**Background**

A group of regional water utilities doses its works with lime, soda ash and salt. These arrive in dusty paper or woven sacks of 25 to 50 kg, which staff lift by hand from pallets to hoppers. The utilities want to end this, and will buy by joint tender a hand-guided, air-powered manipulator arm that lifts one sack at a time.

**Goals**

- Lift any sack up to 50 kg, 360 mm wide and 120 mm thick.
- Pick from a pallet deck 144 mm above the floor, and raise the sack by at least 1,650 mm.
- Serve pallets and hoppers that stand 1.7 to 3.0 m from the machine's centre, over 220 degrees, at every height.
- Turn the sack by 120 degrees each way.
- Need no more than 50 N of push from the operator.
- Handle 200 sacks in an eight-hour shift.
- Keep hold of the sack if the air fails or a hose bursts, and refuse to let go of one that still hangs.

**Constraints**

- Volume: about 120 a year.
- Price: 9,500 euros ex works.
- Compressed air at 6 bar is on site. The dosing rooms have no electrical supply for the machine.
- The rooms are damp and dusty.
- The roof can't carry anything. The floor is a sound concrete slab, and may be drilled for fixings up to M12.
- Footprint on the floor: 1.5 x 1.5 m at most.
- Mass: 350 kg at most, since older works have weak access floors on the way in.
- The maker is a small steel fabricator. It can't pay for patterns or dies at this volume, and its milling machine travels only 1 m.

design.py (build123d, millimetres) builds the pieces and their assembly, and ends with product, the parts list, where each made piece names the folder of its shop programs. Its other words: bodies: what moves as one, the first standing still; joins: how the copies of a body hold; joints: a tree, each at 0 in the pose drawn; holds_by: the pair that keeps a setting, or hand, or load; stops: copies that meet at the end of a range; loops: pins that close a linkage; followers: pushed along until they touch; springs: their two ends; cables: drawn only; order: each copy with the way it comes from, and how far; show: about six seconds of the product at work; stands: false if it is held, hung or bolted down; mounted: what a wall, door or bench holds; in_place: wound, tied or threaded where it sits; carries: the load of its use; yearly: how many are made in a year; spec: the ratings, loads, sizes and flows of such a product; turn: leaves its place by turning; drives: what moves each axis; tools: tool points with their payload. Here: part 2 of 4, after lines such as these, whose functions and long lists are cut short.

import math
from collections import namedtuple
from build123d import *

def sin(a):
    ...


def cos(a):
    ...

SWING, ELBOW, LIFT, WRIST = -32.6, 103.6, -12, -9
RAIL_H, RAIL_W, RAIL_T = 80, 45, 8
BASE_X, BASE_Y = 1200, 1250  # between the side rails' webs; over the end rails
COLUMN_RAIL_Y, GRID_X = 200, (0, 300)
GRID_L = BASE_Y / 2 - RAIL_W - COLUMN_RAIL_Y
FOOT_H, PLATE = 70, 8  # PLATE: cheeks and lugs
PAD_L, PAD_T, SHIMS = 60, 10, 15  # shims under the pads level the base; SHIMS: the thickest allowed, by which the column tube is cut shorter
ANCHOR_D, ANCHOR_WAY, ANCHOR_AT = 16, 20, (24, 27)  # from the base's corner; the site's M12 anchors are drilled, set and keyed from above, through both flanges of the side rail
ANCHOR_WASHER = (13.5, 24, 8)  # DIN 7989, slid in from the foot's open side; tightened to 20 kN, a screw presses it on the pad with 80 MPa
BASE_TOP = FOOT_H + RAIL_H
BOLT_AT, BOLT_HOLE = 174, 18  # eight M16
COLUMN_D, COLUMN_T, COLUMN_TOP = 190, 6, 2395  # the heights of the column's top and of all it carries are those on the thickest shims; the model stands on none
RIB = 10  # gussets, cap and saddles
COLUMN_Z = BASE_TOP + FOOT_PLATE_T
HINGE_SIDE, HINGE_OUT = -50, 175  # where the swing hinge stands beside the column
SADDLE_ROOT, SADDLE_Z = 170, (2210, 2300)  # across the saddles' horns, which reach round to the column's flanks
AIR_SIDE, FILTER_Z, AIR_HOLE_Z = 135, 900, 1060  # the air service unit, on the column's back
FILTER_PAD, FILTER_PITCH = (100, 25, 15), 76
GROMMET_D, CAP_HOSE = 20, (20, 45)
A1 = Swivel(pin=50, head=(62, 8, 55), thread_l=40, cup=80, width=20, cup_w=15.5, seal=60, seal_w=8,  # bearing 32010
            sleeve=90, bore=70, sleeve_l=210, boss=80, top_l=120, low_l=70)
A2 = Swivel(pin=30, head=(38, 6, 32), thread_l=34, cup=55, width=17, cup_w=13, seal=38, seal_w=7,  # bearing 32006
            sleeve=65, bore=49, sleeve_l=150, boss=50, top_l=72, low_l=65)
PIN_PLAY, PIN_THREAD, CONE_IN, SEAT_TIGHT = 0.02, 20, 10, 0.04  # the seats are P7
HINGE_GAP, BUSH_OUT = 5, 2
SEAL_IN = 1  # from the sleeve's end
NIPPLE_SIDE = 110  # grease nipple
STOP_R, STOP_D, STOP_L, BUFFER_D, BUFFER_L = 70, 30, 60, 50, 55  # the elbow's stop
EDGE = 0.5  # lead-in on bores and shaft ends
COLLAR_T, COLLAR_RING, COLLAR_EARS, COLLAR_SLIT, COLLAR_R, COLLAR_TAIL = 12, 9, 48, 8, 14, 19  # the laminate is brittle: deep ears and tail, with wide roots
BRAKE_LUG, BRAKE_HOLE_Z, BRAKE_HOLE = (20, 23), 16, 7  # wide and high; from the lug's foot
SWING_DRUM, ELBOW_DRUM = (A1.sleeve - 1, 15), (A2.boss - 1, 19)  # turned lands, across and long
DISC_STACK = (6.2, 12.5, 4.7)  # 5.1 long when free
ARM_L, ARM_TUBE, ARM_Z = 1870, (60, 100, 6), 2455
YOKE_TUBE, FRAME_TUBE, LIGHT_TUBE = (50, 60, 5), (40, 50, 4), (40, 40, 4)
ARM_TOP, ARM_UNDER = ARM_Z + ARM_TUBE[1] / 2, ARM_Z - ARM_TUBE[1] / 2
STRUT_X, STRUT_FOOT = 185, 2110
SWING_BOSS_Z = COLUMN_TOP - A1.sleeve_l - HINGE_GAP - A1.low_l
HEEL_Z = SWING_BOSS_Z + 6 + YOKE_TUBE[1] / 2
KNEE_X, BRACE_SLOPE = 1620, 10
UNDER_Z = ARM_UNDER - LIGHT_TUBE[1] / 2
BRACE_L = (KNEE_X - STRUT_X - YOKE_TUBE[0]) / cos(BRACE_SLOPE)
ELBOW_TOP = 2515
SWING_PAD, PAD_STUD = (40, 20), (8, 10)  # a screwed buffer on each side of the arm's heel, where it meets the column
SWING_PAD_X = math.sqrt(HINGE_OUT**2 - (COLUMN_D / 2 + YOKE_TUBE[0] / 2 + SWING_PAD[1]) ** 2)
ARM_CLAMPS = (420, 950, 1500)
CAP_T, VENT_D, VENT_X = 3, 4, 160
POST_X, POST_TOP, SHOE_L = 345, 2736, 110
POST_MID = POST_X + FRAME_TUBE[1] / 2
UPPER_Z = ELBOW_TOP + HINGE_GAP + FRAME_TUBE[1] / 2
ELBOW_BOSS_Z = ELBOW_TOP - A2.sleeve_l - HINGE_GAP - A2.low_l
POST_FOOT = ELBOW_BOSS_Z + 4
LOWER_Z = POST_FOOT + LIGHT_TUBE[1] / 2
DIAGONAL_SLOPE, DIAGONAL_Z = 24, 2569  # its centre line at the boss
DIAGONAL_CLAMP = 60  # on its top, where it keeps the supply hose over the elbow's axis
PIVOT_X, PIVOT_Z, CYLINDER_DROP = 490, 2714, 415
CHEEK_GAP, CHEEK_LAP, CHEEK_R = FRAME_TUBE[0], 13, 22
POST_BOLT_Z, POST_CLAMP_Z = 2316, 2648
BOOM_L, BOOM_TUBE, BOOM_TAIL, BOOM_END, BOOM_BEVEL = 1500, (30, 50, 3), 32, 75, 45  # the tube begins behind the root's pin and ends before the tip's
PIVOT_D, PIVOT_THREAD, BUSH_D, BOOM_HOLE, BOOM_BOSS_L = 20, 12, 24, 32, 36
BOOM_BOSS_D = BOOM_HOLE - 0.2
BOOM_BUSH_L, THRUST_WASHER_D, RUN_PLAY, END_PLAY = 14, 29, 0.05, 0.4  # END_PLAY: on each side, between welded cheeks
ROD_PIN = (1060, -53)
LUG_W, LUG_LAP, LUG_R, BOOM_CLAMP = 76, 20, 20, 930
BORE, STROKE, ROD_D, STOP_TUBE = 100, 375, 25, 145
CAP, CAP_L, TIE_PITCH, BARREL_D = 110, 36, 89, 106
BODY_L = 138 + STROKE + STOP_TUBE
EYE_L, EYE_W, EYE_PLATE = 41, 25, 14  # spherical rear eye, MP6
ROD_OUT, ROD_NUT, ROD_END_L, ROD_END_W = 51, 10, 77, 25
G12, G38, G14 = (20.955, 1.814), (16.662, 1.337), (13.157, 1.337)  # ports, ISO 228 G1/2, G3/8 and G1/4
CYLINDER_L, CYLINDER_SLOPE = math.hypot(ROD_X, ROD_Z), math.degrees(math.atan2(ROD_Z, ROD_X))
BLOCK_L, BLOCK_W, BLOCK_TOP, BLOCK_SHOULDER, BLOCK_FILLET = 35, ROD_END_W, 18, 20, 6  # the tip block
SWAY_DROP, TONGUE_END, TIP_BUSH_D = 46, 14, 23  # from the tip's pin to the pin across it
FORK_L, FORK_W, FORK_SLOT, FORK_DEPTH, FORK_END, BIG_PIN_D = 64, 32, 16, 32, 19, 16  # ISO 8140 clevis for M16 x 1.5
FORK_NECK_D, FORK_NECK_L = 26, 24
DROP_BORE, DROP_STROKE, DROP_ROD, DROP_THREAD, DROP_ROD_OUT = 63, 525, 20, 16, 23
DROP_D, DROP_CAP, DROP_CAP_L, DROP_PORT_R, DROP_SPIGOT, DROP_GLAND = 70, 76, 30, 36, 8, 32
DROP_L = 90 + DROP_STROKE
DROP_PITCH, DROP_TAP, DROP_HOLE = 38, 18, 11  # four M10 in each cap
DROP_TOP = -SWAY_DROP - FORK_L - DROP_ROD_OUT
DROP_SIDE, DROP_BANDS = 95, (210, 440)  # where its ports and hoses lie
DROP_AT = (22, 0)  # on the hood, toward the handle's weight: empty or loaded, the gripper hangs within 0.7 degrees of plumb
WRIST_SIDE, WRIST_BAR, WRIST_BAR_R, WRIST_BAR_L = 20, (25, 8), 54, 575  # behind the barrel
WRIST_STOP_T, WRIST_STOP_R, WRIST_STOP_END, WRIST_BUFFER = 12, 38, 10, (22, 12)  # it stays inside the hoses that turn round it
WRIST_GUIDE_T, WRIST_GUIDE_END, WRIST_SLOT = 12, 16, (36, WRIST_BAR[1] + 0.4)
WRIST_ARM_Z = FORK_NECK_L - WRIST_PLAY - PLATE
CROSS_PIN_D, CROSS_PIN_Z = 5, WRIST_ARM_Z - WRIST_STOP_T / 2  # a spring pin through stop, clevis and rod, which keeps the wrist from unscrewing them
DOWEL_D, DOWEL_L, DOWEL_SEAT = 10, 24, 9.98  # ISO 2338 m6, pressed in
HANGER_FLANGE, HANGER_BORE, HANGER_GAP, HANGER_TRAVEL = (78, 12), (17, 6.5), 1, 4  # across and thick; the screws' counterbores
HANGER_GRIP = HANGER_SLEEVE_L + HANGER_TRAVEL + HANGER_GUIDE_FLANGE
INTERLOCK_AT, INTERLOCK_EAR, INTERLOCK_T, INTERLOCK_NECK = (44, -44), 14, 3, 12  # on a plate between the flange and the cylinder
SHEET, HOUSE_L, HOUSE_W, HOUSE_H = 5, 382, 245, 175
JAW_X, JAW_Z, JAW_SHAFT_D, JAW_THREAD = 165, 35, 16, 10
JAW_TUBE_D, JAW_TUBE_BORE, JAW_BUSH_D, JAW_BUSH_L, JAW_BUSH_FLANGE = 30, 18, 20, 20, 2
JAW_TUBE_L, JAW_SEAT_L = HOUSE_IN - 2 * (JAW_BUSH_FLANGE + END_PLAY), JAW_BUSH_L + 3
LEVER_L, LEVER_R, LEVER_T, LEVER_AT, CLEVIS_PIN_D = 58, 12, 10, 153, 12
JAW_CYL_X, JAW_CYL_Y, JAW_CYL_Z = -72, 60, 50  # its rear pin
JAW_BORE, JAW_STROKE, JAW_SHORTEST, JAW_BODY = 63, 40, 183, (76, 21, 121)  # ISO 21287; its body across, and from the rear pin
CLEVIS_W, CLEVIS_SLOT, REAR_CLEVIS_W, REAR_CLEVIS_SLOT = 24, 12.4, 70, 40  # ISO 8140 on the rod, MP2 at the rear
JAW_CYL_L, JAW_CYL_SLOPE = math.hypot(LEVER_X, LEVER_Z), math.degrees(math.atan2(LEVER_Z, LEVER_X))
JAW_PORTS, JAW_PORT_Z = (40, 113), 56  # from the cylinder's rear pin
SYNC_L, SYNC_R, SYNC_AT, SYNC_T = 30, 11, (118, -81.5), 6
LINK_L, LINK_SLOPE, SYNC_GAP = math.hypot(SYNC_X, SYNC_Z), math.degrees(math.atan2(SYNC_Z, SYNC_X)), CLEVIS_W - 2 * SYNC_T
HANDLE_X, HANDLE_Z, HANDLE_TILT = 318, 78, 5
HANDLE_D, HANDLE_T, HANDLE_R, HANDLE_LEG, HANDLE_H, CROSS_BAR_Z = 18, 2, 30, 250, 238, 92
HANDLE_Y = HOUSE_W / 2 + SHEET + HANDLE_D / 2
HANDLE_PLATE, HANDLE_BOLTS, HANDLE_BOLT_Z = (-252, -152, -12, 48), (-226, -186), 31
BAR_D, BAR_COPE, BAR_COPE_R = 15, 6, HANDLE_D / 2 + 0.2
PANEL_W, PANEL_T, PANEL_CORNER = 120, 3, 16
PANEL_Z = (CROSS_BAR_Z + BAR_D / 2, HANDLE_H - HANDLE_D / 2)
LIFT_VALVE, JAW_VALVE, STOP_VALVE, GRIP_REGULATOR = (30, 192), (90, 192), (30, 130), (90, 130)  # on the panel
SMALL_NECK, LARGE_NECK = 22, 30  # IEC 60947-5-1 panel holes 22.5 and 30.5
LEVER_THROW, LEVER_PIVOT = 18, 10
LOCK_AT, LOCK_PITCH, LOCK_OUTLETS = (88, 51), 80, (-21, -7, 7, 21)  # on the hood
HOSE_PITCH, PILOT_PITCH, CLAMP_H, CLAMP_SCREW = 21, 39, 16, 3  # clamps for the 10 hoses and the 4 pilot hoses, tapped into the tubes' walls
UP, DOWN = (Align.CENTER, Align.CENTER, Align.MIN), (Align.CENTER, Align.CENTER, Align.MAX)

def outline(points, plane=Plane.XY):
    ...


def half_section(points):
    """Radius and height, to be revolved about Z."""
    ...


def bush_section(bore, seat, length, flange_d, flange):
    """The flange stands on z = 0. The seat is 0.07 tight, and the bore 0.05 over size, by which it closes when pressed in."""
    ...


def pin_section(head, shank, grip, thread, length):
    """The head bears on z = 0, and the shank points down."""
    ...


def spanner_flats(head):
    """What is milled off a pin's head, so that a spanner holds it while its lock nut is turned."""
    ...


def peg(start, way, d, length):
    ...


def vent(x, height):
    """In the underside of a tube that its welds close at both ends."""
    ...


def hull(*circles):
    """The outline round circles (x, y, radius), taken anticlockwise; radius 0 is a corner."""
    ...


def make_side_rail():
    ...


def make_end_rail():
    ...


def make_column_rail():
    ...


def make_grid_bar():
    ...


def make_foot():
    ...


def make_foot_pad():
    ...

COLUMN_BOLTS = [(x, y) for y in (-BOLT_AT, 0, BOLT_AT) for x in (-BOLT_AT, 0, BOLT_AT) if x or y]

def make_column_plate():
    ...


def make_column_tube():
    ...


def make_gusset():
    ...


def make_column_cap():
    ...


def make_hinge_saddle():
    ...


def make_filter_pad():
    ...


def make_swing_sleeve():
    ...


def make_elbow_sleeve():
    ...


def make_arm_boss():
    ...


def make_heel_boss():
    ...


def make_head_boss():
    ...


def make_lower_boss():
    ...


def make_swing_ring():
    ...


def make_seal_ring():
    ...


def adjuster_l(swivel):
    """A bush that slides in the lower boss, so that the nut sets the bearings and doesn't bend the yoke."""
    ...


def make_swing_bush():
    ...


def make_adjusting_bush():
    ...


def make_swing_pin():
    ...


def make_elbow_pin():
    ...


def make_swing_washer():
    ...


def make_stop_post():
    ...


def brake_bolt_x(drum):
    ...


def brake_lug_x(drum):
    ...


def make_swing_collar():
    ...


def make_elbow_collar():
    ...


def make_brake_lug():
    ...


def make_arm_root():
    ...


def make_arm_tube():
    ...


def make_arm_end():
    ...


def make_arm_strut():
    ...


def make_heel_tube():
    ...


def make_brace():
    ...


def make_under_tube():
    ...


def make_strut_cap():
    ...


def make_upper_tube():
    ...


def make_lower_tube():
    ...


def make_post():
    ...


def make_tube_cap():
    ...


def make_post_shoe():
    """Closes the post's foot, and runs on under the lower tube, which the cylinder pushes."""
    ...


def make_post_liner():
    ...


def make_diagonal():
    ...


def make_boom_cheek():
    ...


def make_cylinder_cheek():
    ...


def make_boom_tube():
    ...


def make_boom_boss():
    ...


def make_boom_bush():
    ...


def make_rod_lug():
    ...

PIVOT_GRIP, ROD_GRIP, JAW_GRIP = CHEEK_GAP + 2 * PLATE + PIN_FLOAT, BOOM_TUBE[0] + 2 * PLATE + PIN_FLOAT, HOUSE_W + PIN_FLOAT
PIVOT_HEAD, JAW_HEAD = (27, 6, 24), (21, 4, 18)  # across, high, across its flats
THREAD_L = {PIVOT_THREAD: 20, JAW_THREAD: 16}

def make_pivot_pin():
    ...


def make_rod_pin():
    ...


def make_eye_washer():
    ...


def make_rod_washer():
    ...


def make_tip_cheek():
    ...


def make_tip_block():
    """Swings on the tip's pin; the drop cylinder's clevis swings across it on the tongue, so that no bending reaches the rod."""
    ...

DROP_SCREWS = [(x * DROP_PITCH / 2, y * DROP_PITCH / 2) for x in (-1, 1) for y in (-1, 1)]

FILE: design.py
def make_jaw_tube():
    out, seat, bore = JAW_TUBE_D / 2, JAW_BUSH_D / 2, JAW_TUBE_BORE / 2
    end = [(bore, JAW_SEAT_L), (seat, JAW_SEAT_L), (seat, EDGE), (seat + EDGE, 0), (out - EDGE, 0), (out, EDGE)]
    with BuildPart() as tube:
        revolve(half_section([*end, *[(r, JAW_TUBE_L - z) for r, z in end[::-1]]]), Axis.Z)
    return tube.part


def lever_outline(length, end, root):
    """Coped to the jaw's tube, with an eye for a clevis pin; root: the corner of its horns."""
    with BuildSketch() as face:
        add(hull((length, 0, end), (*root, 0), (root[0], -root[1], 0)))
        Circle(JAW_TUBE_D / 2, mode=Mode.SUBTRACT)
        with Locations((length, 0)):
            Circle(CLEVIS_PIN_D / 2, mode=Mode.SUBTRACT)
    return face.sketch


def make_jaw_lever():
    with BuildPart() as lever:
        extrude(lever_outline(LEVER_L, LEVER_R, (9, 16)), LEVER_T)
    return lever.part


def make_jaw_crank():
    with BuildPart() as crank:
        extrude(lever_outline(SYNC_L, SYNC_R, (12, 12)), SYNC_T)
    return crank.part


def make_jaw_link():
    with BuildPart() as link:
        with BuildSketch():
            SlotCenterPoint((LINK_L / 2, 0), (0, 0), 2 * SYNC_R)
            with Locations((0, 0), (LINK_L, 0)):
                Circle(CLEVIS_PIN_D / 2, mode=Mode.SUBTRACT)
        extrude(amount=LEVER_T)
    return link.part


def make_jaw_bush():
    with BuildPart() as bush:
        revolve(bush_section(JAW_SHAFT_D, JAW_BUSH_D, JAW_BUSH_L, 27, JAW_BUSH_FLANGE), Axis.Z)
    return bush.part


def make_jaw_shaft():
    with BuildPart() as shaft:
        revolve(pin_section(JAW_HEAD, JAW_SHAFT_D - RUN_PLAY, JAW_GRIP, JAW_THREAD, THREAD_L[JAW_THREAD]), Axis.Z)
        add(spanner_flats(JAW_HEAD), mode=Mode.SUBTRACT)
    return shaft.part


def make_handle():
    side = [(-HANDLE_LEG, HANDLE_Y, 0), (0, HANDLE_Y, 0), (0, HANDLE_Y, HANDLE_H)]
    with BuildPart() as handle:
        with BuildLine() as path:
            FilletPolyline(*[(x, -y, z) for x, y, z in side], *side[::-1], radius=HANDLE_R)
        with BuildSketch(Plane((-HANDLE_LEG, -HANDLE_Y, 0), z_dir=(1, 0, 0))):
            Circle(HANDLE_D / 2)
            Circle(HANDLE_D / 2 - HANDLE_T, mode=Mode.SUBTRACT)
        sweep(path=path.wire())
    return handle.part


def make_cross_bar():
    with BuildPart() as bar:
        with BuildSketch(Plane.YZ):
            Circle(BAR_D / 2)
            Circle(BAR_D / 2 - HANDLE_T, mode=Mode.SUBTRACT)
        extrude(amount=HANDLE_Y - BAR_COPE, both=True)
        with GridLocations(2 * HANDLE_Y, 0, 2, 1):
            Cylinder(BAR_COPE_R, 2 * HANDLE_D, mode=Mode.SUBTRACT)
        add(vent(0, BAR_D), mode=Mode.SUBTRACT)
    return bar.part


def make_handle_plate():
    left, right, low, high = HANDLE_PLATE
    with BuildPart() as plate:
        with BuildSketch() as face:
            add(outline([(left, low), (right, low), (right - 14, high), (left, high)]))
            fillet(face.vertices(), 5)
            with Locations(*[(x, HANDLE_BOLT_Z) for x in HANDLE_BOLTS]):
                Circle(4.5, mode=Mode.SUBTRACT)
        extrude(amount=SHEET)
    return plate.part


def make_valve_panel():
    low, high = PANEL_Z
    with BuildPart() as panel:
        with BuildSketch():
            add(outline([(0, low), (PANEL_W, low), (PANEL_W, high - PANEL_CORNER), (PANEL_W - PANEL_CORNER, high), (0, high)]))
            with Locations(LIFT_VALVE, JAW_VALVE):
                Circle((SMALL_NECK + 0.5) / 2, mode=Mode.SUBTRACT)
            with Locations(STOP_VALVE, GRIP_REGULATOR):
                Circle((LARGE_NECK + 0.5) / 2, mode=Mode.SUBTRACT)
        extrude(amount=PANEL_T)
    return panel.part


# ================================================================ bought: fasteners, to their standards' sizes
HEXAGON = {6: (10, 4), 8: (13, 5.3), 10: (16, 6.4), 12: (18, 7.5), 16: (24, 10), 20: (30, 12.5)}  # across flats, head
WASHER = {6: (6.4, 12, 1.6), 8: (8.4, 16, 1.6), 10: (10.5, 20, 2), 12: (13, 24, 2.5), 16: (17, 30, 3), 20: (21, 37, 3)}
LOCK_NUT = {6: (5.2, 7), 8: (6.8, 9.2), 10: (8.4, 11.4), 12: (10.8, 14.4), 20: (18, 24)}  # hexagon, overall
SOCKET = {3: (5.5, 2.5), 4: (7, 3), 6: (10, 5), 10: (16, 8)}  # head, key
E_CLIP = {CLEVIS_PIN_D: (9, 18.5, 1.1), BIG_PIN_D: (12, 23, 1.3)}  # by its pin: groove, outside, thickness


def hexagon(flats, z=0):
    with BuildSketch(Plane.XY.offset(z)) as face:
        RegularPolygon(flats / 2, 6, major_radius=False)
    return face.sketch


def make_hex_bolt(d, length):
    with BuildPart() as bolt:
        extrude(hexagon(HEXAGON[d][0]), HEXAGON[d][1])
        Cylinder(d / 2, length, align=DOWN)
    return bolt.part


def make_socket_screw(d, length):
    with BuildPart() as screw:
        Cylinder(SOCKET[d][0] / 2, d, align=UP)
        Cylinder(d / 2, length, align=DOWN)
        extrude(hexagon(SOCKET[d][1], d), -d / 2, mode=Mode.SUBTRACT)
    return screw.part


DROP_SCREW_L = 25


def make_drop_screw():
    """DIN 7984 M10, with a low head."""
    with BuildPart() as screw:
        Cylinder(8, 6, align=UP)
        Cylinder(5, DROP_SCREW_L, align=DOWN)
        extrude(hexagon(7, 6), -4.5, mode=Mode.SUBTRACT)
    return screw.part


def make_dowel():
    with BuildPart() as dowel:
        Cylinder(DOWEL_D / 2, DOWEL_L, align=UP)
        chamfer(dowel.edges().filter_by(GeomType.CIRCLE), 1)
    return dowel.part


def make_nut(d, height, flats):
    with BuildPart() as nut:
        extrude(hexagon(flats), height)
        Hole(d / 2)
    return nut.part


def make_lock_nut(d):
    with BuildPart() as nut:
        extrude(hexagon(HEXAGON[d][0]), LOCK_NUT[d][0])
        Cylinder(0.46 * HEXAGON[d][0], LOCK_NUT[d][1], align=UP)
        Hole(d / 2)
    return nut.part


def make_ring(bore, outside, length):
    """A washer, a wrapped bush, a stack of disc springs or a rubber sleeve."""
    with BuildPart() as ring:
        Cylinder(outside / 2, length, align=UP)
        Hole(bore / 2)
    return ring.part


def make_clevis_pin(d, grip):
    r, core, groove = d / 2 - 0.025, E_CLIP[d][0] / 2, -grip - 0.2
    land = groove - E_CLIP[d][2] - 0.05
    with BuildPart() as pin:
        revolve(half_section([(0, 3), (d / 2 + 2, 3), (d / 2 + 2, 0), (r, 0), (r, groove), (core, groove), (core, land), (r, land), (r, groove - 3.5), (r - 1, groove - 4.5),
                              (0, groove - 4.5)]), Axis.Z)
    return pin.part


def make_e_clip(d):
    groove, outside, thickness = E_CLIP[d]
    with BuildPart() as clip:
        with BuildSketch():
            Circle(outside / 2)
            Circle(groove / 2, mode=Mode.SUBTRACT)
            Rectangle(outside, 0.85 * groove, align=(Align.MIN, Align.CENTER), mode=Mode.SUBTRACT)
        extrude(amount=thickness)
    return clip.part


# ================================================================ bought: bearings and seals
def raceway(swivel, z):
    """The radius of a tapered bearing's outer race, at a height over its cone's back face."""
    return swivel.cup / 2 - 2.8 - (z - swivel.width + swivel.cup_w) / 4, z


def make_bearing_cone(swivel):
    """Inner ring and rollers; its back face on z = 0."""
    r, mouth, top = swivel.pin / 2, swivel.width - swivel.cup_w, swivel.width
    with BuildPart() as cone:
        revolve(half_section([(r, 0), (r + 6, 0), (r + 6, 2), raceway(swivel, mouth - 1), raceway(swivel, top - 1), (r + 3, top - 1), (r + 3, top), (r, top)]), Axis.Z)
    return cone.part


def make_bearing_cup(swivel):
    race = [(r + 0.03, z) for r, z in (raceway(swivel, swivel.width), raceway(swivel, swivel.width - swivel.cup_w))]
    with BuildPart() as cup:
        revolve(half_section([*race, *[(swivel.cup / 2, z) for _, z in race[::-1]]]), Axis.Z)
    return cup.part


def make_lip_seal(swivel):
    lip, out, top = (swivel.seal - RUN_PLAY) / 2, swivel.cup / 2, swivel.seal_w
    with BuildPart() as seal:
        revolve(half_section([(lip + 1, 0), (out, 0), (out, top), (out - 2, top), (out - 2, 2), (lip + 3, 2), (lip + 3, 6), (lip, 6), (lip, 4)]), Axis.Z)
    return seal.part


def make_grease_nipple():
    with BuildPart() as nipple:
        extrude(hexagon(7), 3)
        revolve(half_section([(0, -5), (3, -5), (3, 1), (2.2, 3), (2.2, 5), (3.2, 6.5), (2.2, 9.5), (0, 9.5)]), Axis.Z)
    return nipple.part


# ================================================================ bought: cylinders
TIE_RODS = [(y * TIE_PITCH / 2, z * TIE_PITCH / 2) for y in (-1, 1) for z in (-1, 1)]
REAR_PORT, FRONT_PORT = EYE_L + CAP_L / 2, EYE_L + BODY_L - CAP_L / 2


def make_lift_barrel():
    """Along x from the rear pin."""
    front = EYE_L + BODY_L
    with BuildPart() as barrel:
        for x in (EYE_L, front - CAP_L):
            with BuildSketch(Plane.YZ.offset(x)):
                RectangleRounded(CAP, CAP, 9)
            extrude(amount=CAP_L)
        add([peg((EYE_L, 0, 0), (1, 0, 0), BARREL_D, BODY_L), peg((front, 0, 0), (1, 0, 0), 55, 30)])
        add([peg((EYE_L + CAP_L, y, z), (1, 0, 0), 10, BODY_L - 2 * CAP_L) for y, z in TIE_RODS])
        add([peg((EYE_L + CAP_L, 0, 0), (1, 0, 0), BORE, BODY_L - 2 * CAP_L), peg((front - CAP_L, 0, 0), (1, 0, 0), ROD_D + 0.1, 100)], mode=Mode.SUBTRACT)
        add([peg((EYE_L, y, z), (1, 0, 0), 10, 18) for y, z in TIE_RODS] + [peg((front, y, z), (-1, 0, 0), 14, 5) for y, z in TIE_RODS], mode=Mode.SUBTRACT)
        for x, inward in ((REAR_PORT, 1), (FRONT_PORT, -1)):
            add([peg((x, 0, CAP / 2), (0, 0, -1), G12[0], 24), peg((x, 0, 36), (inward, 0, 0), 8, CAP_L)], mode=Mode.SUBTRACT)
    return barrel.part


def make_lift_rod():
    """Piston, stop tube and rod, along x to the shoulder behind the M20 x 1.5."""
    back = -ROD_OUT - BODY_L + CAP_L
    with BuildPart() as rod:
        add([peg((back, 0, 0), (1, 0, 0), BORE - 0.2, BODY_L - 2 * CAP_L - STROKE), peg((back, 0, 0), (1, 0, 0), ROD_D, -back), peg((0, 0, 0), (1, 0, 0), 20, 40)])
    return rod.part


def make_rear_eye():
    with BuildPart() as eye:
        with BuildSketch(Plane.YZ.offset(EYE_L - EYE_PLATE)):
            RectangleRounded(CAP, CAP, 9)
            with Locations(*TIE_RODS):
                Circle(5.5, mode=Mode.SUBTRACT)
        extrude(amount=EYE_PLATE)
        extrude(Plane.XZ * hull((0, 0, 26), (EYE_L - EYE_PLATE, -30, 0), (EYE_L - EYE_PLATE, 30, 0)), 9, both=True)
        add(peg((0, -EYE_W / 2, 0), (0, 1, 0), 28, EYE_W))
        add(peg((0, -EYE_W, 0), (0, 1, 0), PIVOT_D, 2 * EYE_W), mode=Mode.SUBTRACT)
    return eye.part


def make_rod_end():
    """ISO 8139, for the rod's M20 x 1.5."""
    with BuildPart() as end:
        extrude(Plane.XZ * hull((0, 0, 25), (-40, 9, 0), (-40, -9, 0)), 9, both=True)
        add([peg((0, -ROD_END_W / 2, 0), (0, 1, 0), 28, ROD_END_W), peg((-ROD_END_L, 0, 0), (1, 0, 0), 27.5, 42)])
        extrude(Plane.YZ * hexagon(30, -ROD_END_L), 10)
        add([peg((0, -ROD_END_W, 0), (0, 1, 0), PIVOT_D, 2 * ROD_END_W), peg((-ROD_END_L, 0, 0), (1, 0, 0), 20, 35)], mode=Mode.SUBTRACT)
    return end.part


BLOCKING_Z, BLOCKING_MAIN, BLOCKING_PILOT = 18, Vector(cos(20), 0, sin(20)) * 30, Vector(-cos(45), sin(45), 0) * 22


def make_blocking_valve():
    """Screwed into the rear port: lets air in, and lets it out only while the lift lever is at 'down' or its bleed button is pressed."""
    with BuildPart() as valve:
        Cylinder(G12[0] / 2, 12, align=DOWN)
        extrude(hexagon(24), 8)
        Cylinder(11, 30, align=UP)
        Cylinder(4, 35, align=UP)  # bleed button
        add([peg((0, 0, BLOCKING_Z), fitting, d, fitting.length) for fitting, d in ((BLOCKING_MAIN, 17), (BLOCKING_PILOT, 9))])
        add([peg((0, 0, -12), (0, 0, 1), 9, BLOCKING_Z + 16), peg((0, 0, BLOCKING_Z), BLOCKING_MAIN, 8, BLOCKING_MAIN.length)], mode=Mode.SUBTRACT)
    return valve.part


def make_breather(port, flats):
    """Filters the idle chamber's air: lets it in freely and meters it out, which damps the boom's and the drop's bounce."""
    with BuildPart() as breather:
        Cylinder(port[0] / 2, 9, align=DOWN)
        extrude(hexagon(flats), 6)
        Cylinder(flats / 2 - 2, 11, align=UP)
        Cylinder(3, 15, align=UP)  # setting screw
        add([peg((0, 0, -9), (0, 0, 1), 8, 18), peg((-12, 0, 8), (1, 0, 0), 1.5, 24)], mode=Mode.SUBTRACT)
    return breather.part


DROP_PORT, DROP_PISTON = Vector(cos(DROP_SIDE), sin(DROP_SIDE), 0), DROP_L - 2 * DROP_CAP_L - DROP_SPIGOT - DROP_STROKE
DROP_FRONT = DROP_L - DROP_CAP_L


def drop_port(z, inward):
    """The spot face, the tapped port and its way into the bore."""
    at = Vector(0, 0, z)
    return [peg(at + DROP_PORT * DROP_PORT_R, DROP_PORT, 25, 5), peg(at + DROP_PORT * DROP_PORT_R, -DROP_PORT, G38[0], 18),
            peg(at + DROP_PORT * 22, (0, 0, inward), 7, DROP_CAP_L)]


def make_drop_barrel():
    """Rear cap and barrel, standing on z = 0."""
    with BuildPart() as barrel:
        add([peg((0, 0, 0), (0, 0, 1), DROP_CAP, DROP_CAP_L), peg((0, 0, 0), (0, 0, 1), DROP_D, DROP_FRONT)])
        add([peg((0, 0, DROP_CAP_L), (0, 0, 1), DROP_BORE, DROP_L), *drop_port(DROP_CAP_L / 2, 1), *[peg((x, y, 0), (0, 0, 1), 10, DROP_TAP) for x, y in DROP_SCREWS]],
            mode=Mode.SUBTRACT)
    return barrel.part


def make_drop_head():
    """The front cap, with the rod's guide; the barrel is rolled onto its spigot."""
    with BuildPart() as head:
        Cylinder(DROP_CAP / 2, DROP_CAP_L, align=UP)
        Cylinder(DROP_GLAND / 2, DROP_CAP_L + 2, align=UP)
        Cylinder(DROP_BORE / 2, DROP_SPIGOT, align=DOWN)
        add([peg((0, 0, -DROP_SPIGOT), (0, 0, 1), DROP_ROD + 0.1, 2 * DROP_CAP_L), *drop_port(DROP_CAP_L / 2, -1),
             *[peg((x, y, DROP_CAP_L), (0, 0, -1), 10, DROP_TAP) for x, y in DROP_SCREWS]], mode=Mode.SUBTRACT)
    return head.part


def make_drop_rod():
    """Piston and rod, up to the shoulder behind the M16 x 1.5."""
    foot = DROP_CAP_L - DROP_L - DROP_ROD_OUT
    with BuildPart() as rod:
        add([peg((0, 0, foot), (0, 0, 1), DROP_BORE - 0.2, DROP_PISTON), peg((0, 0, foot), (0, 0, 1), DROP_ROD, -foot), peg((0, 0, 0), (0, 0, 1), DROP_THREAD, FORK_L - FORK_DEPTH)])
        add(peg((0, -DROP_THREAD, CROSS_PIN_Z), (0, 1, 0), CROSS_PIN_D, 2 * DROP_THREAD), mode=Mode.SUBTRACT)
    return rod.part


def make_drop_clevis():
    """ISO 8140, standing on the rod's shoulder."""
    with BuildPart() as clevis:
        Cylinder(FORK_NECK_D / 2, FORK_L - FORK_DEPTH, align=UP)
        extrude(Plane.YZ * hull((0, FORK_L + FORK_END - FORK_W / 2, FORK_W / 2), (-FORK_W / 2, FORK_NECK_L, 0), (FORK_W / 2, FORK_NECK_L, 0)), FORK_W / 2, both=True)
        with Locations((0, 0, FORK_L - FORK_DEPTH)):
            Box(FORK_SLOT, 2 * FORK_W, FORK_L, align=UP, mode=Mode.SUBTRACT)
        add([peg((0, 0, 0), (0, 0, 1), DROP_THREAD, FORK_L - FORK_DEPTH), peg((-FORK_W, 0, FORK_L), (1, 0, 0), BIG_PIN_D, 2 * FORK_W),
             peg((0, -FORK_W, CROSS_PIN_Z), (0, 1, 0), CROSS_PIN_D, 2 * FORK_W)], mode=Mode.SUBTRACT)
    return clevis.part


DROP_MAIN, DROP_PILOT = (26, 0, 22), (18, 13, 26)  # its fittings, which point along x; the lift line and the pilot run through


def make_drop_valve():
    """The drop cylinder's blocking valve, screwed straight into its port: no hose lies on the cylinder's side of the check."""
    with BuildPart() as valve:
        Cylinder(G38[0] / 2, 10, align=DOWN)
        extrude(hexagon(19), 6)
        Cylinder(10.5, 34, align=UP)
        Cylinder(4, 39, align=UP)  # bleed button
        add([peg((-x, y, z), (1, 0, 0), d, 2 * x) for (x, y, z), d in ((DROP_MAIN, 17), (DROP_PILOT, 9))])
        add([peg((0, 0, -10), (0, 0, 1), 8, DROP_MAIN[2] + 14), peg((0, *DROP_MAIN[1:]), (1, 0, 0), 8, DROP_MAIN[0])], mode=Mode.SUBTRACT)
    return valve.part


JAW_PISTON = 45  # from the rear pin to the bottom of the bore


def make_jaw_barrel():
    """Compact cylinder, along x from the pin of its rear clevis, with two push-in fittings on top."""
    across, rear, front = JAW_BODY
    with BuildPart() as barrel:
        extrude(Plane.XZ * hull((0, 0, 16), (rear, -18, 0), (rear, 18, 0)), REAR_CLEVIS_W / 2, both=True)
        Box(2 * rear, REAR_CLEVIS_SLOT, across, mode=Mode.SUBTRACT)
        with BuildSketch(Plane.YZ.offset(rear)):
            RectangleRounded(across, across, 8)
        extrude(amount=front - rear)  # the clevis's plate and the body
        add([peg((x, 0, across / 2), (0, 0, 1), 12, JAW_PORT_Z - across / 2) for x in JAW_PORTS])
        add([peg((0, -across, 0), (0, 1, 0), BIG_PIN_D, 2 * across), peg((JAW_PISTON, 0, 0), (1, 0, 0), JAW_BORE, 20 + JAW_STROKE),
             peg((JAW_PISTON, 0, 0), (1, 0, 0), 16.1, front)], mode=Mode.SUBTRACT)
    return barrel.part


def make_jaw_rod():
    """Piston, rod and ISO 8140 clevis, along x to the clevis pin."""
    back = JAW_PISTON - JAW_SHORTEST
    with BuildPart() as rod:
        add([peg((back, 0, 0), (1, 0, 0), JAW_BORE - 0.2, 20), peg((back, 0, 0), (1, 0, 0), 16, -back - 40)])
        extrude(Plane.YZ * hexagon(19, -54), 6)
        extrude(Plane.XZ * hull((0, 0, LEVER_R), (-48, LEVER_R, 0), (-48, -LEVER_R, 0)), CLEVIS_W / 2, both=True)
        Box(48, CLEVIS_SLOT, 40, mode=Mode.SUBTRACT)
        add(peg((0, -20, 0), (0, 1, 0), CLEVIS_PIN_D, 40), mode=Mode.SUBTRACT)
    return rod.part


# ================================================================ bought: valves and hose parts; panel valves have their neck on z = 0, toward the operator
LEVER_PORT_Z, BUTTON_PORT_Z, NECK_L = -72, -62, 22
LEVER_BODY, LEVER_WAY_Z, SUPPLY_TAP = (28, 35, 78), -50, 10


def make_lever_valve(ports, tapped=False):
    """tapped: its supply port is left without a fitting."""
    slot = (4 + (NECK_L - LEVER_PIVOT) * sin(LEVER_THROW)) / cos(LEVER_THROW)
    with BuildPart() as valve:
        Box(*LEVER_BODY, align=DOWN)
        Cylinder(SMALL_NECK / 2, NECK_L, align=UP)
        for x, y, d in ports:
            add([peg((x, y, -42), (0, 0, -1), d + 6, -42 - LEVER_PORT_Z), peg((x, 0, LEVER_WAY_Z), (0, y, 0), 9, abs(y))])
        add(peg((0, 0, -LEVER_BODY[2]), (0, 0, -1), 12, 14))  # silencer
        if tapped:
            add(peg((0, LEVER_BODY[1] / 2, LEVER_WAY_Z), (0, -1, 0), G14[0], SUPPLY_TAP), mode=Mode.SUBTRACT)
        with Locations((0, 0, 3)):
            Box(8.2, 2 * slot, NECK_L, align=UP, mode=Mode.SUBTRACT)
        add(peg((-8, 0, LEVER_PIVOT), (1, 0, 0), 4.1, 16), mode=Mode.SUBTRACT)
    return valve.part


THROTTLE_PORT = (0, 22, 13)


def make_rise_throttle():
    """Screwed into the lift valve's supply port; its needle meters the air that lifts."""
    with BuildPart() as throttle:
        Cylinder(G14[0] / 2, 8, align=DOWN)
        extrude(hexagon(17), 4)
        Cylinder(8, 22, align=UP)
        extrude(hexagon(9, 22), 3)  # lock nut
        Cylinder(2.5, 30, align=UP)  # needle
        add(peg((0, 0, THROTTLE_PORT[2]), (0, 1, 0), 15, THROTTLE_PORT[1]))
    return throttle.part


def make_valve_lever():
    with BuildPart() as lever:
        revolve(half_section([(0, -4), (4, -4), (4, 24), (6, 26), (8.5, 60), (6, 66), (0, 66)]), Axis.Z)
        add(peg((-7.9, 0, 0), (1, 0, 0), 4, 15.8))
    return lever.part


def make_panel_valve(ports, knob):
    with BuildPart() as valve:
        Box(40, 40, 46, align=DOWN)
        Cylinder(LARGE_NECK / 2, 12, align=UP)
        Cylinder(13.5, knob, align=UP)
        chamfer(valve.edges().filter_by(GeomType.CIRCLE).sort_by(Axis.Z)[-1], 2)
        add([peg((x, y, -46), (0, 0, -1), d + 6, -46 - BUTTON_PORT_Z) for x, y, d in ports])
    return valve.part


BLOCK_H, BLOCK_PORT_X, OUTLET_L, LOCK_INLETS = 24, 28, 14, (-15, 15)


def make_jaw_lock_valve():
    """Screwed on the hood, its inlets toward the handle and its outlets down through the hood."""
    with BuildPart() as valve:
        Box(30, LOCK_PITCH + 12, BLOCK_H, align=UP)
        add([peg((0, y, BLOCK_H / 2), (1, 0, 0), 12, BLOCK_PORT_X) for y in LOCK_INLETS] + [peg((0, y, 0), (0, 0, -1), 12, OUTLET_L) for y in LOCK_OUTLETS])
        add(peg((0, 0, BLOCK_H), (0, 0, 1), 10, 8))  # setting screw
        with GridLocations(0, LOCK_PITCH, 1, 2):
            Hole(2.25)
    return valve.part


INTERLOCK_NECK_L, INTERLOCK_INLETS, INTERLOCK_NUT = 19, (-8, 8), (6, 18)  # its two nuts, high and across their flats, set the load at which it shuts
PLUNGER_D, PLUNGER_OUT, PLUNGER_RANGE, PLUNGER_COLLAR = 6, 5, [-4.5, 1], (8, 4)  # as the empty hood presses it; it changes over 1.5 further out


def make_load_interlock():
    """A plunger valve that hangs its neck down from z = 0, its fittings toward the handle."""
    with BuildPart() as valve:
        Box(22, 32, BLOCK_H, align=UP)
        Cylinder(INTERLOCK_NECK / 2, INTERLOCK_NECK_L, align=DOWN)
        add([peg((0, y, BLOCK_H / 2), (1, 0, 0), 12, BLOCK_PORT_X) for y in INTERLOCK_INLETS])
        add(peg((0, 0, BLOCK_H), (0, 0, 1), 8, 8))  # silencer
        Cylinder((PLUNGER_D + 0.1) / 2, INTERLOCK_NECK_L, align=DOWN, mode=Mode.SUBTRACT)
        add(peg((0, 0, PLUNGER_RANGE[0]), (0, 0, 1), PLUNGER_COLLAR[0] + 0.1, PLUNGER_COLLAR[1] + PLUNGER_RANGE[1] - PLUNGER_RANGE[0]), mode=Mode.SUBTRACT)
    return valve.part


def make_interlock_plunger():
    with BuildPart() as plunger:
        Cylinder(PLUNGER_D / 2, INTERLOCK_NECK_L + PLUNGER_OUT, align=DOWN)
        chamfer(plunger.edges().sort_by(Axis.Z)[0], 1)
        Cylinder(PLUNGER_COLLAR[0] / 2, PLUNGER_COLLAR[1], align=UP)
    return plunger.part


def make_service_unit():
    """Shut-off and locked filter-regulator on one bracket; x points away from the column, the inlet down and the outlet up."""
    with BuildPart() as unit:
        Box(3, 50, FILTER_PITCH + 20, align=(Align.MIN, Align.CENTER, Align.CENTER))
        with Locations((3, 4, 0)):
            Box(56, 104, 44, align=(Align.MIN, Align.CENTER, Align.CENTER))
        add([peg((44, 28, 22), (0, 0, 1), 38, 50), peg((44, 28, -22), (0, 0, -1), 42, 105)])  # knob, bowl
        add([peg((59, 28, 0), (1, 0, 0), 40, 22), peg((36, -26, 22), (0, 0, 1), 30, 26)])  # gauge, shut-off knob
        add([peg((36, -44, 0), (0, -1, 0), 18, 24), peg((36, -58, 0), (0, 0, -1), 17, 30), peg((36, 52, 0), (0, 1, 0), 18, 24), peg((36, 66, 0), (0, 0, 1), 17, 30)])
        add([peg((0, 0, z * FILTER_PITCH / 2), (1, 0, 0), 6.6, 3) for z in (-1, 1)], mode=Mode.SUBTRACT)
    return unit.part


def make_coupling():
    with BuildPart() as plug:
        revolve(half_section([(0, 0), (8, 0), (8, 22), (6, 22), (6, 32), (4.5, 34), (5.5, 37), (4, 44), (0, 44)]), Axis.Z)
    return plug.part


def make_swing_pad():
    with BuildPart() as pad:
        Cylinder(SWING_PAD[0] / 2, SWING_PAD[1], align=UP)
        Cylinder(PAD_STUD[0] / 2, PAD_STUD[1], align=DOWN)
    return pad.part


def make_grommet():
    with BuildPart() as grommet:
        revolve(half_section([(6.5, 2), (13, 2), (13, 0), (GROMMET_D / 2 + 0.3, 0), (GROMMET_D / 2 + 0.3, -8), (GROMMET_D / 2 - 1, -10), (6.5, -10)]), Axis.Z)
    return grommet.part


def make_tube_plug():
    head, bore = HANDLE_D / 2, HANDLE_D / 2 - HANDLE_T
    ribs = [point for z in (-3, -6, -9) for point in ((bore - 0.5, z), (bore + 0.3, z), (bore - 0.5, z - 2))]
    with BuildPart() as plug:
        revolve(half_section([(0, 3), (head - 2, 3), (head, 1), (head, 0), (bore - 0.5, 0), *ribs, (0, -11)]), Axis.Z)
    return plug.part

def hose_channels():
    """For two 10 hoses and two 4 hoses along x."""
    return [peg((-8, y * pitch / 2, CLAMP_H / 2), (1, 0, 0), d, 16) for pitch, d in ((HOSE_PITCH, 10), (PILOT_PITCH, 4)) for y in (-1, 1)]


def make_twin_clamp():
    with BuildPart() as clamp:
        Box(16, PILOT_PITCH + 8, CLAMP_H, align=UP)
        add(hose_channels(), mode=Mode.SUBTRACT)
        Hole(1.7)
    return clamp.part


def make_hose_band():
    """A saddle for the hoses, strapped round the drop cylinder."""
    with BuildPart() as band:
        with Locations((0, 0, CLAMP_H)):
            Box(16, PILOT_PITCH + 8, CLAMP_H + 8, align=DOWN)
        add(peg((-4, 0, -DROP_D / 2), (1, 0, 0), DROP_D + 3, 8))
        add([peg((-8, 0, -DROP_D / 2), (1, 0, 0), DROP_D, 16), *hose_channels()], mode=Mode.SUBTRACT)
    return band.part


CLIP_DROP = 30


def make_hose_clip():
    with BuildPart() as clip:
        with Locations((0, -CLIP_DROP / 2 + 4)):
            Box(16, CLIP_DROP + 8, 2, align=UP)
        add(peg((-8, -CLIP_DROP, 7), (1, 0, 0), 14, 16))
        add(peg((-8, -CLIP_DROP, 7), (1, 0, 0), 10.4, 16), mode=Mode.SUBTRACT)
        Hole(4.2)
    return clip.part


def make_hose_tie():
    with BuildPart() as tie:
        with BuildSketch(Plane.YZ):
            with Locations((2.2, 0)):
                SlotOverall(29, 13)
                SlotOverall(26.4, 10.4, mode=Mode.SUBTRACT)
        extrude(amount=18, both=True)
    return tie.part


# ================================================================ where the links stand
def frame(origin, x_dir, z_dir):
    return Plane(origin, x_dir, z_dir).location


WORLD = Location()
NEAR, FAR, FLIP, ONWARD = Rot(90, 0, 0), Rot(-90, 0, 0), Rot(180, 0, 0), Rot(0, 90, 0)  # a piece's z toward -y, +y, -z, +x
COLUMN = Pos(0, 0, -SHIMS) * Rot(0, 0, HINGE_SIDE)
AIR = Rot(0, 0, AIR_SIDE)
ARM = COLUMN * Pos(HINGE_OUT, 0) * Rot(0, 0, SWING - HINGE_SIDE)
STRUT = ARM * Pos(STRUT_X + YOKE_TUBE[0] / 2, 0, STRUT_FOOT) * Rot(0, 0, 90)
HEAD = ARM * Pos(ARM_L, 0) * Rot(0, 0, ELBOW)
ROOT = HEAD * Pos(PIVOT_X, 0, PIVOT_Z)
BOOM = ROOT * Rot(0, -LIFT, 0)
NOSE = BOOM * Pos(BOOM_L, 0)
TIP = NOSE * Rot(0, LIFT, 0)
REAR = ROOT * Pos(0, 0, -CYLINDER_DROP)
BARREL = REAR * Rot(0, -CYLINDER_SLOPE, 0)
ROD = BARREL * Pos(CYLINDER_L, 0)
LUG = BOOM * Pos(ROD_PIN[0], 0, ROD_PIN[1])
DIAGONAL = HEAD * Pos(A2.boss / 2, 0, DIAGONAL_Z) * Rot(0, -DIAGONAL_SLOPE, 0)
SWAY = TIP * Pos(0, 0, -SWAY_DROP)
SHOULDER = SWAY * Pos(0, 0, -FORK_L)
DROP = TIP * Rot(0, 0, WRIST) * Pos(0, 0, DROP_TOP - DROP_L)
DROP_BREATHER, DROP_V, *BANDS = (DROP * Rot(0, 0, DROP_SIDE) * Pos(r, 0, z) * ONWARD
                                 for r, z in ((DROP_PORT_R, DROP_CAP_L / 2), (DROP_PORT_R, DROP_L - DROP_CAP_L / 2), *[(DROP_D / 2, z) for z in DROP_BANDS]))
WRIST_ARM = SHOULDER * Rot(0, 0, WRIST + WRIST_SIDE) * Pos(0, 0, WRIST_ARM_Z)
WRIST_STOP = SHOULDER * Rot(0, 0, WRIST_SIDE + 180) * Pos(0, 0, WRIST_ARM_Z - WRIST_STOP_T)
WRIST_DOWEL = WRIST_STOP * Pos(WRIST_STOP_R, 0)
GUIDE_SEATS = [DROP * Pos(x, y, DROP_L + WRIST_GUIDE_T) for x, y in DROP_SCREWS]
HANGER = DROP * Pos(0, 0, -INTERLOCK_T - HANGER_FLANGE[1])
HANGER_NUT = HANGER * Pos(0, 0, -HANGER_GRIP) * FLIP
INTERLOCK_SEAT = DROP * Pos(*INTERLOCK_AT)
INTERLOCK_V = HANGER * Pos(*INTERLOCK_AT, INTERLOCK_NECK_L + PLUNGER_OUT - HANGER_GAP)
GRIPPER = HANGER * Pos(-DROP_AT[0], -DROP_AT[1], -HANGER_GAP - HOUSE_H)
SIDES = [GRIPPER, GRIPPER * Rot(0, 0, 180)]
JAWS = [side * Pos(JAW_X, 0, JAW_Z) for side in SIDES]
JAW_AXES = [GRIPPER * Pos(x, 0, JAW_Z) for x in (JAW_X, -JAW_X)]
JAW_BARRELS = [side * Pos(JAW_CYL_X, JAW_CYL_Y, JAW_CYL_Z) * Rot(0, -JAW_CYL_SLOPE, 0) for side in SIDES]
JAW_RODS = [barrel * Pos(JAW_CYL_L, 0) for barrel in JAW_BARRELS]
SYNC_PINS = [GRIPPER * Pos(side * (JAW_X + SYNC_L * cos(at)), 0, JAW_Z + SYNC_L * sin(at)) for side, at in zip((1, -1), SYNC_AT)]
LINK = SYNC_PINS[1] * Rot(0, -LINK_SLOPE, 0)
HANDLE = GRIPPER * Pos(HANDLE_X, 0, HANDLE_Z) * Rot(0, HANDLE_TILT, 0)
PANEL = HANDLE * frame((-PANEL_T / 2, 0, 0), (0, 1, 0), (1, 0, 0))
LIFT_V, JAW_V, STOP_V, GRIP_V = (PANEL * Pos(*at) for at in (LIFT_VALVE, JAW_VALVE, STOP_VALVE, GRIP_REGULATOR))
THROTTLE = LIFT_V * Pos(0, LEVER_BODY[1] / 2, LEVER_WAY_Z) * FAR
LOCK_V = GRIPPER * Pos(*LOCK_AT, HOUSE_H)
SERVICE = AIR * Pos(COLUMN_D / 2 + FILTER_PAD[2], 0, FILTER_Z)
BLOCKING = BARREL * Pos(REAR_PORT, 0, CAP / 2)
CLIP = HEAD * Pos(POST_MID, CHEEK_GAP / 2, POST_BOLT_Z) * FAR * Rot(0, 0, 180)
TIE = HEAD * Pos(1017, 192, 2588) * NEAR
PLUG = frame((675, -520, 8), (0, 0, 1), (0, 1, 0))
CLAMPS = [*[ARM * Pos(x, 0, ARM_TOP) for x in ARM_CLAMPS], HEAD * Pos(POST_MID, CHEEK_GAP / 2, POST_CLAMP_Z) * FAR, BOOM * Pos(BOOM_CLAMP, BOOM_TUBE[0] / 2) * FAR,
          DIAGONAL * Pos(DIAGONAL_CLAMP, 0, LIGHT_TUBE[1] / 2)]
SLEEVE_TOPS = [ARM * Pos(0, 0, COLUMN_TOP), HEAD * Pos(0, 0, ELBOW_TOP)]
SLEEVE_FEET = [top * Pos(0, 0, -swivel.sleeve_l) for top, swivel in zip(SLEEVE_TOPS, (A1, A2))]
SWING_ENDS, ELBOW_ENDS = ((top * FLIP, foot) for top, foot in zip(SLEEVE_TOPS, SLEEVE_FEET))  # z points into the sleeve
SLEEVES = [foot * Rot(0, 0, turn) for foot, turn in zip(SLEEVE_FEET, (NIPPLE_SIDE + HINGE_SIDE - SWING, NIPPLE_SIDE - ELBOW))]
BOOM_BOSS = BOOM * Rot(0, 180, 0)  # its nipple points out of the tube's open end
NIPPLES = [*[sleeve * Pos(swivel.sleeve / 2, 0, swivel.sleeve_l / 3) * ONWARD for sleeve, swivel in zip(SLEEVES, (A1, A2))], BOOM_BOSS * Pos(BOOM_BOSS_D / 2, 0) * ONWARD]
ADJUSTERS = [foot * Pos(0, 0, CONE_IN - adjuster_l(swivel)) for foot, swivel in zip(SLEEVE_FEET, (A1, A2))]
ELBOW_STOP = ARM * Pos(ARM_L - STOP_R, 0, ARM_TOP)
BRAKE_LUGS = [ARM * Pos(brake_lug_x(SWING_DRUM), 0, HEEL_Z + YOKE_TUBE[1] / 2), ARM * Pos(ARM_L - brake_lug_x(ELBOW_DRUM), 0, UNDER_Z - LIGHT_TUBE[1] / 2) * Rot(0, 180, 0)]
TAILS = [lug * Pos(0, 0, BRAKE_HOLE_Z) for lug in BRAKE_LUGS]
TAIL_SEATS = [tail * Pos(0, PLATE / 2 + COLLAR_TAIL) * FAR for tail in TAILS]
COLLARS = [tail * Pos(-brake_lug_x(drum), 0) for tail, drum in zip(TAILS, (SWING_DRUM, ELBOW_DRUM))]
BRAKES = [collar * Pos(brake_bolt_x(drum), 0) for collar, drum in zip(COLLARS, (SWING_DRUM, ELBOW_DRUM))]
BRAKE_HEADS, BRAKE_NUTS = ([at * Pos(0, side * (COLLAR_EARS / 2 + WASHER[6][2])) * turn for at in BRAKES] for side, turn in ((-1, NEAR), (1, FAR)))
PIVOTS, ROD_PINS = [ROOT, REAR], [LUG, NOSE]
PIN_HEAD_Y, ROD_HEAD_Y = -CHEEK_GAP / 2 - PLATE, -BOOM_TUBE[0] / 2 - PLATE
PIVOT_NUTS = [*[at * Pos(0, PIN_HEAD_Y + PIVOT_GRIP) * FAR for at in PIVOTS], *[at * Pos(0, ROD_HEAD_Y + ROD_GRIP) * FAR for at in ROD_PINS]]
JAW_NUTS = [at * Pos(0, JAW_GRIP - HOUSE_W / 2) * FAR for at in JAW_AXES]
CLEVISES, CROSSWISE = [*JAW_RODS, *SYNC_PINS], SWAY * Rot(0, 0, 90)
CLIP_SEAT = Pos(0, 0.22) * FAR * Rot(0, 0, 90)
CORNERS = [(x, y) for y in (-1, 1) for x in (-1, 1)]
FEET = [Pos(x * (BASE_X / 2 + RAIL_W - RAIL_H / 2), y * BASE_Y / 2) * Rot(0, 0, 90 + 90 * y) for x, y in CORNERS]
PADS = [frame((x * (BASE_X / 2 + RAIL_W), y * BASE_Y / 2, PAD_T * (x != y)), (-x, 0, 0), (0, 0, x * y)) for x, y in CORNERS]
ANCHORS = [Pos(x * (BASE_X / 2 + RAIL_W - ANCHOR_AT[0]), y * (BASE_Y / 2 - ANCHOR_AT[1]), PAD_T) for x, y in CORNERS]


def pair(at, gap, thickness):
    """Two plates, one on each side of a gap across y."""
    return [at * Pos(0, y) * NEAR for y in (-gap / 2, gap / 2 + thickness)]


def outward(at, gap):
    """Two pieces back to back, their z pointing away from a gap across y."""
    return [at * Pos(0, -gap / 2) * NEAR, at * Pos(0, gap / 2) * FAR]


HANDLE_SEATS = [place for x in HANDLE_BOLTS for place in outward(HANDLE * Pos(x, 0, HANDLE_BOLT_Z), HOUSE_W + 2 * SHEET)]


def seal_places(swivel, top, foot):
    """The upper lip points out, and lets air and spent grease go when the hinge is greased; the lower one points in, and keeps the brake dry."""
    return [top * Pos(0, 0, SEAL_IN + swivel.seal_w) * FLIP, foot * Pos(0, 0, SEAL_IN)]


def rail(x, y, flanges):
    """A channel lying on the feet, its web at x, y and its y axis up."""
    return frame((x, y, FOOT_H + RAIL_H / 2), (-flanges[1], flanges[0], 0), (*flanges, 0))


def copies(piece, places):
    return [place * piece for place in places]


if __name__ == "__main__":
    assembly = Compound(children=[
        *copies(make_side_rail(), [rail(x * BASE_X / 2, 0, (x, 0)) for x in (-1, 1)]),  # Side rail
        *copies(make_end_rail(), [rail(0, y * BASE_Y / 2, (0, -y)) for y in (-1, 1)]),  # End rail
        *copies(make_column_rail(), [rail(0, -COLUMN_RAIL_Y, (0, 1)), rail(0, COLUMN_RAIL_Y - BOLT_AT, (0, -1)), rail(0, COLUMN_RAIL_Y, (0, -1))]),  # Column rail
        *copies(make_grid_bar(), [rail(x + RAIL_W / 2, y * (COLUMN_RAIL_Y + GRID_L / 2), (-1, 0)) for y in (-1, 1) for x in GRID_X]),  # Grid bar
        *copies(make_foot(), [at * frame((0, 0, PAD_T), (0, 0, 1), (0, 1, 0)) for at in FEET]),  # Foot
        *copies(make_foot_pad(), PADS),  # Foot pad
        *copies(make_ring(*ANCHOR_WASHER), ANCHORS),  # Anchor washer
        Pos(0, 0, BASE_TOP) * make_column_plate(),  # Column plate-1
        AIR * Pos(0, 0, COLUMN_Z) * make_column_tube(),  # Column tube-1
        *copies(make_gusset(), [Rot(0, 0, 45 + 90 * k) * Pos(COLUMN_D / 2, RIB / 2, COLUMN_Z) * NEAR for k in range(4)]),  # Gusset
        COLUMN * Pos(0, 0, COLUMN_TOP - RIB) * make_column_cap(),  # Column cap-1
        *copies(make_hinge_saddle(), [COLUMN * Pos(0, 0, z) for z in SADDLE_Z]),  # Hinge saddle
        AIR * Pos(COLUMN_D / 2, 0, FILTER_Z) * ONWARD * make_filter_pad(),  # Filter pad-1
        *copies(make_hex_bolt(16, 45), [Pos(x, y, COLUMN_Z + 3) for x, y in COLUMN_BOLTS]),  # Column bolt
        *copies(make_ring(*WASHER[16]), [Pos(x, y, COLUMN_Z) for x, y in COLUMN_BOLTS]),  # Column washer
        *copies(make_nut(16, 13, 24), [Pos(x, y, BASE_TOP - RAIL_T) * FLIP for x, y in COLUMN_BOLTS]),  # Column nut
        SERVICE * make_service_unit(),  # Air service unit-1
        *copies(make_socket_screw(6, 16), [SERVICE * Pos(3, 0, z * FILTER_PITCH / 2) * ONWARD for z in (-1, 1)]),  # Service unit screw
        *copies(make_grommet(), [AIR * Pos(COLUMN_D / 2, 0, AIR_HOLE_Z) * ONWARD, COLUMN * Pos(*CAP_HOSE, COLUMN_TOP)]),  # Grommet
        PLUG * make_coupling(),  # Supply plug-1

        SLEEVES[0] * make_swing_sleeve(),  # Swing sleeve-1
        SLEEVES[1] * make_elbow_sleeve(),  # Elbow sleeve-1
        *copies(make_bearing_cup(A1), [end * Pos(0, 0, CONE_IN) for end in SWING_ENDS]),  # Swing cup
        *copies(make_bearing_cone(A1), [end * Pos(0, 0, CONE_IN) for end in SWING_ENDS]),  # Swing cone
        *copies(make_lip_seal(A1), seal_places(A1, *SWING_ENDS)),  # Swing seal
        *copies(make_bearing_cup(A2), [end * Pos(0, 0, CONE_IN) for end in ELBOW_ENDS]),  # Bearing cup
        *copies(make_bearing_cone(A2), [end * Pos(0, 0, CONE_IN) for end in ELBOW_ENDS]),  # Bearing cone
        *copies(make_lip_seal(A2), seal_places(A2, *ELBOW_ENDS)),  # Lip seal
        *copies(make_grease_nipple(), NIPPLES),  # Grease nipple
        SLEEVE_TOPS[0] * Pos(0, 0, -CONE_IN) * make_swing_ring(),  # Swing ring-1
        SLEEVE_TOPS[1] * Pos(0, 0, -CONE_IN) * make_seal_ring(),  # Seal ring-1
        ADJUSTERS[0] * make_swing_bush(),  # Swing bush-1
        ADJUSTERS[1] * make_adjusting_bush(),  # Adjusting bush-1
        ARM * Pos(0, 0, SWING_BOSS_Z) * make_heel_boss(),  # Heel boss-1
        HEAD * Pos(0, 0, ELBOW_BOSS_Z) * make_lower_boss(),  # Lower boss-1
        SLEEVE_TOPS[0] * Pos(0, 0, HINGE_GAP) * make_arm_boss(),  # Arm boss-1
        SLEEVE_TOPS[1] * Pos(0, 0, HINGE_GAP) * make_head_boss(),  # Head boss-1
        SLEEVE_TOPS[0] * Pos(0, 0, HINGE_GAP + A1.top_l) * make_swing_pin(),  # Swing pin-1
        SLEEVE_TOPS[1] * Pos(0, 0, HINGE_GAP + A2.top_l) * make_elbow_pin(),  # Elbow pin-1
        ADJUSTERS[0] * FLIP * make_swing_washer(),  # Swing washer-1
        ADJUSTERS[1] * FLIP * make_ring(*WASHER[PIN_THREAD]),  # Spindle washer-1
        *copies(make_lock_nut(PIN_THREAD), [at * FLIP * Pos(0, 0, washer) for at, washer in zip(ADJUSTERS, (PLATE, WASHER[PIN_THREAD][2]))]),  # Spindle nut
        ELBOW_STOP * make_stop_post(),  # Stop post-1
        ELBOW_STOP * Pos(0, 0, STOP_L - BUFFER_L) * make_ring(STOP_D - 1, BUFFER_D, BUFFER_L),  # Stop buffer-1
        *copies(make_swing_pad(), outward(ARM * Pos(SWING_PAD_X, 0, HEEL_Z), YOKE_TUBE[0])),  # Swing pad
        COLLARS[0] * make_swing_collar(),  # Swing collar-1
        COLLARS[1] * make_elbow_collar(),  # Elbow collar-1
        *copies(make_brake_lug(), BRAKE_LUGS),  # Brake lug
        *copies(make_ring(*WASHER[6]), TAIL_SEATS),  # Lug washer
        *copies(make_socket_screw(6, 40), [at * Pos(0, 0, WASHER[6][2]) for at in TAIL_SEATS]),  # Lug screw
        *copies(make_lock_nut(6), [tail * Pos(0, -PLATE / 2) * NEAR for tail in TAILS]),  # Lug nut
        *copies(make_socket_screw(6, 65), BRAKE_HEADS),  # Brake screw
        *copies(make_ring(*WASHER[6]), [place for at in BRAKES for place in outward(at, COLLAR_EARS)]),  # Brake washer
        *copies(make_ring(*DISC_STACK), BRAKE_NUTS),  # Brake spring
        *copies(make_lock_nut(6), [at * Pos(0, 0, DISC_STACK[2]) for at in BRAKE_NUTS]),  # Brake nut

        ARM * Pos(0, 0, ARM_Z) * make_arm_root(),  # Arm root-1
        ARM * Pos(0, 0, ARM_Z) * make_arm_tube(),  # Arm tube-1
        ARM * Pos(ARM_L, 0, ARM_Z) * Rot(0, 0, 180) * make_arm_end(),  # Arm end-1
        STRUT * Rot(0, -90, 0) * make_arm_strut(),  # Arm strut-1
        ARM * Pos(0, 0, HEEL_Z) * make_heel_tube(),  # Heel tube-1
        ARM * Pos(KNEE_X, 0, UNDER_Z) * Rot(0, -BRACE_SLOPE, 0) * Pos(-BRACE_L, 0) * make_brace(),  # Brace-1
        ARM * Pos(KNEE_X, 0, UNDER_Z) * make_under_tube(),  # Under tube-1
        STRUT * Pos(0, 0, -CAP_T) * make_strut_cap(),  # Strut cap-1

        HEAD * Pos(0, 0, UPPER_Z) * make_upper_tube(),  # Upper tube-1
        HEAD * Pos(0, 0, LOWER_Z) * make_lower_tube(),  # Lower tube-1
        HEAD * Pos(POST_MID, 0, POST_FOOT) * Rot(0, -90, 0) * make_post(),  # Post-1
        HEAD * Pos(POST_MID, 0, POST_BOLT_Z) * NEAR * make_post_liner(),  # Post liner-1
        HEAD * Pos(POST_MID, 0, POST_TOP) * make_tube_cap(),  # Tube cap-1
        HEAD * Pos(POST_X + FRAME_TUBE[1], 0, POST_FOOT - PLATE) * make_post_shoe(),  # Post shoe-1
        DIAGONAL * make_diagonal(),  # Diagonal-1
        *copies(make_boom_cheek(), pair(ROOT, CHEEK_GAP, PLATE)),  # Boom cheek
        *copies(make_cylinder_cheek(), pair(REAR, CHEEK_GAP, PLATE)),  # Cylinder cheek

        BOOM * make_boom_tube(),  # Boom tube-1
        BOOM_BOSS * Pos(0, BOOM_BOSS_L / 2) * NEAR * make_boom_boss(),  # Boom boss-1
        *copies(make_boom_bush(), outward(ROOT, BOOM_BOSS_L)),  # Boom bush
        *copies(make_rod_lug(), pair(LUG, BOOM_TUBE[0], PLATE)),  # Rod lug
        *copies(make_tip_cheek(), pair(NOSE, BOOM_TUBE[0], PLATE)),  # Tip cheek
        *copies(make_pivot_pin(), [at * Pos(0, PIN_HEAD_Y) * NEAR for at in PIVOTS]),  # Pivot pin
        *copies(make_rod_pin(), [at * Pos(0, ROD_HEAD_Y) * NEAR for at in ROD_PINS]),  # Rod pin
        *copies(make_ring(*WASHER[PIVOT_THREAD]), PIVOT_NUTS),  # Pivot washer
        *copies(make_lock_nut(PIVOT_THREAD), [at * Pos(0, 0, WASHER[PIVOT_THREAD][2]) for at in PIVOT_NUTS]),  # Pivot nut

        BARREL * make_lift_barrel(),  # Lift cylinder-1
        ROD * Pos(-ROD_END_L - ROD_NUT, 0) * make_lift_rod(),  # Lift rod-1
        BARREL * make_rear_eye(),  # Rear eye-1
        *copies(make_socket_screw(10, 30), [BARREL * Pos(EYE_L - EYE_PLATE, y, z) * Rot(0, -90, 0) for y, z in TIE_RODS]),  # Rear eye screw
        ROD * make_rod_end(),  # Rod end-1
        ROD * Pos(-ROD_END_L - ROD_NUT, 0) * ONWARD * make_nut(20, ROD_NUT, 30),  # Rod nut-1
        *copies(make_eye_washer(), outward(REAR, EYE_W + END_PLAY)),  # Eye washer
        *copies(make_rod_washer(), [place for at in ROD_PINS for place in outward(at, ROD_END_W + END_PLAY)]),  # Rod washer
        BLOCKING * make_blocking_valve(),  # Blocking valve-1
        BARREL * Pos(FRONT_PORT, 0, CAP / 2) * make_breather(G12, 24),  # Breather-1

        TIP * NEAR * make_tip_block(),  # Tip block-1
        TIP * Pos(0, BLOCK_W / 2) * NEAR * make_ring(PIVOT_D, TIP_BUSH_D, BLOCK_W),  # Tip bush-1
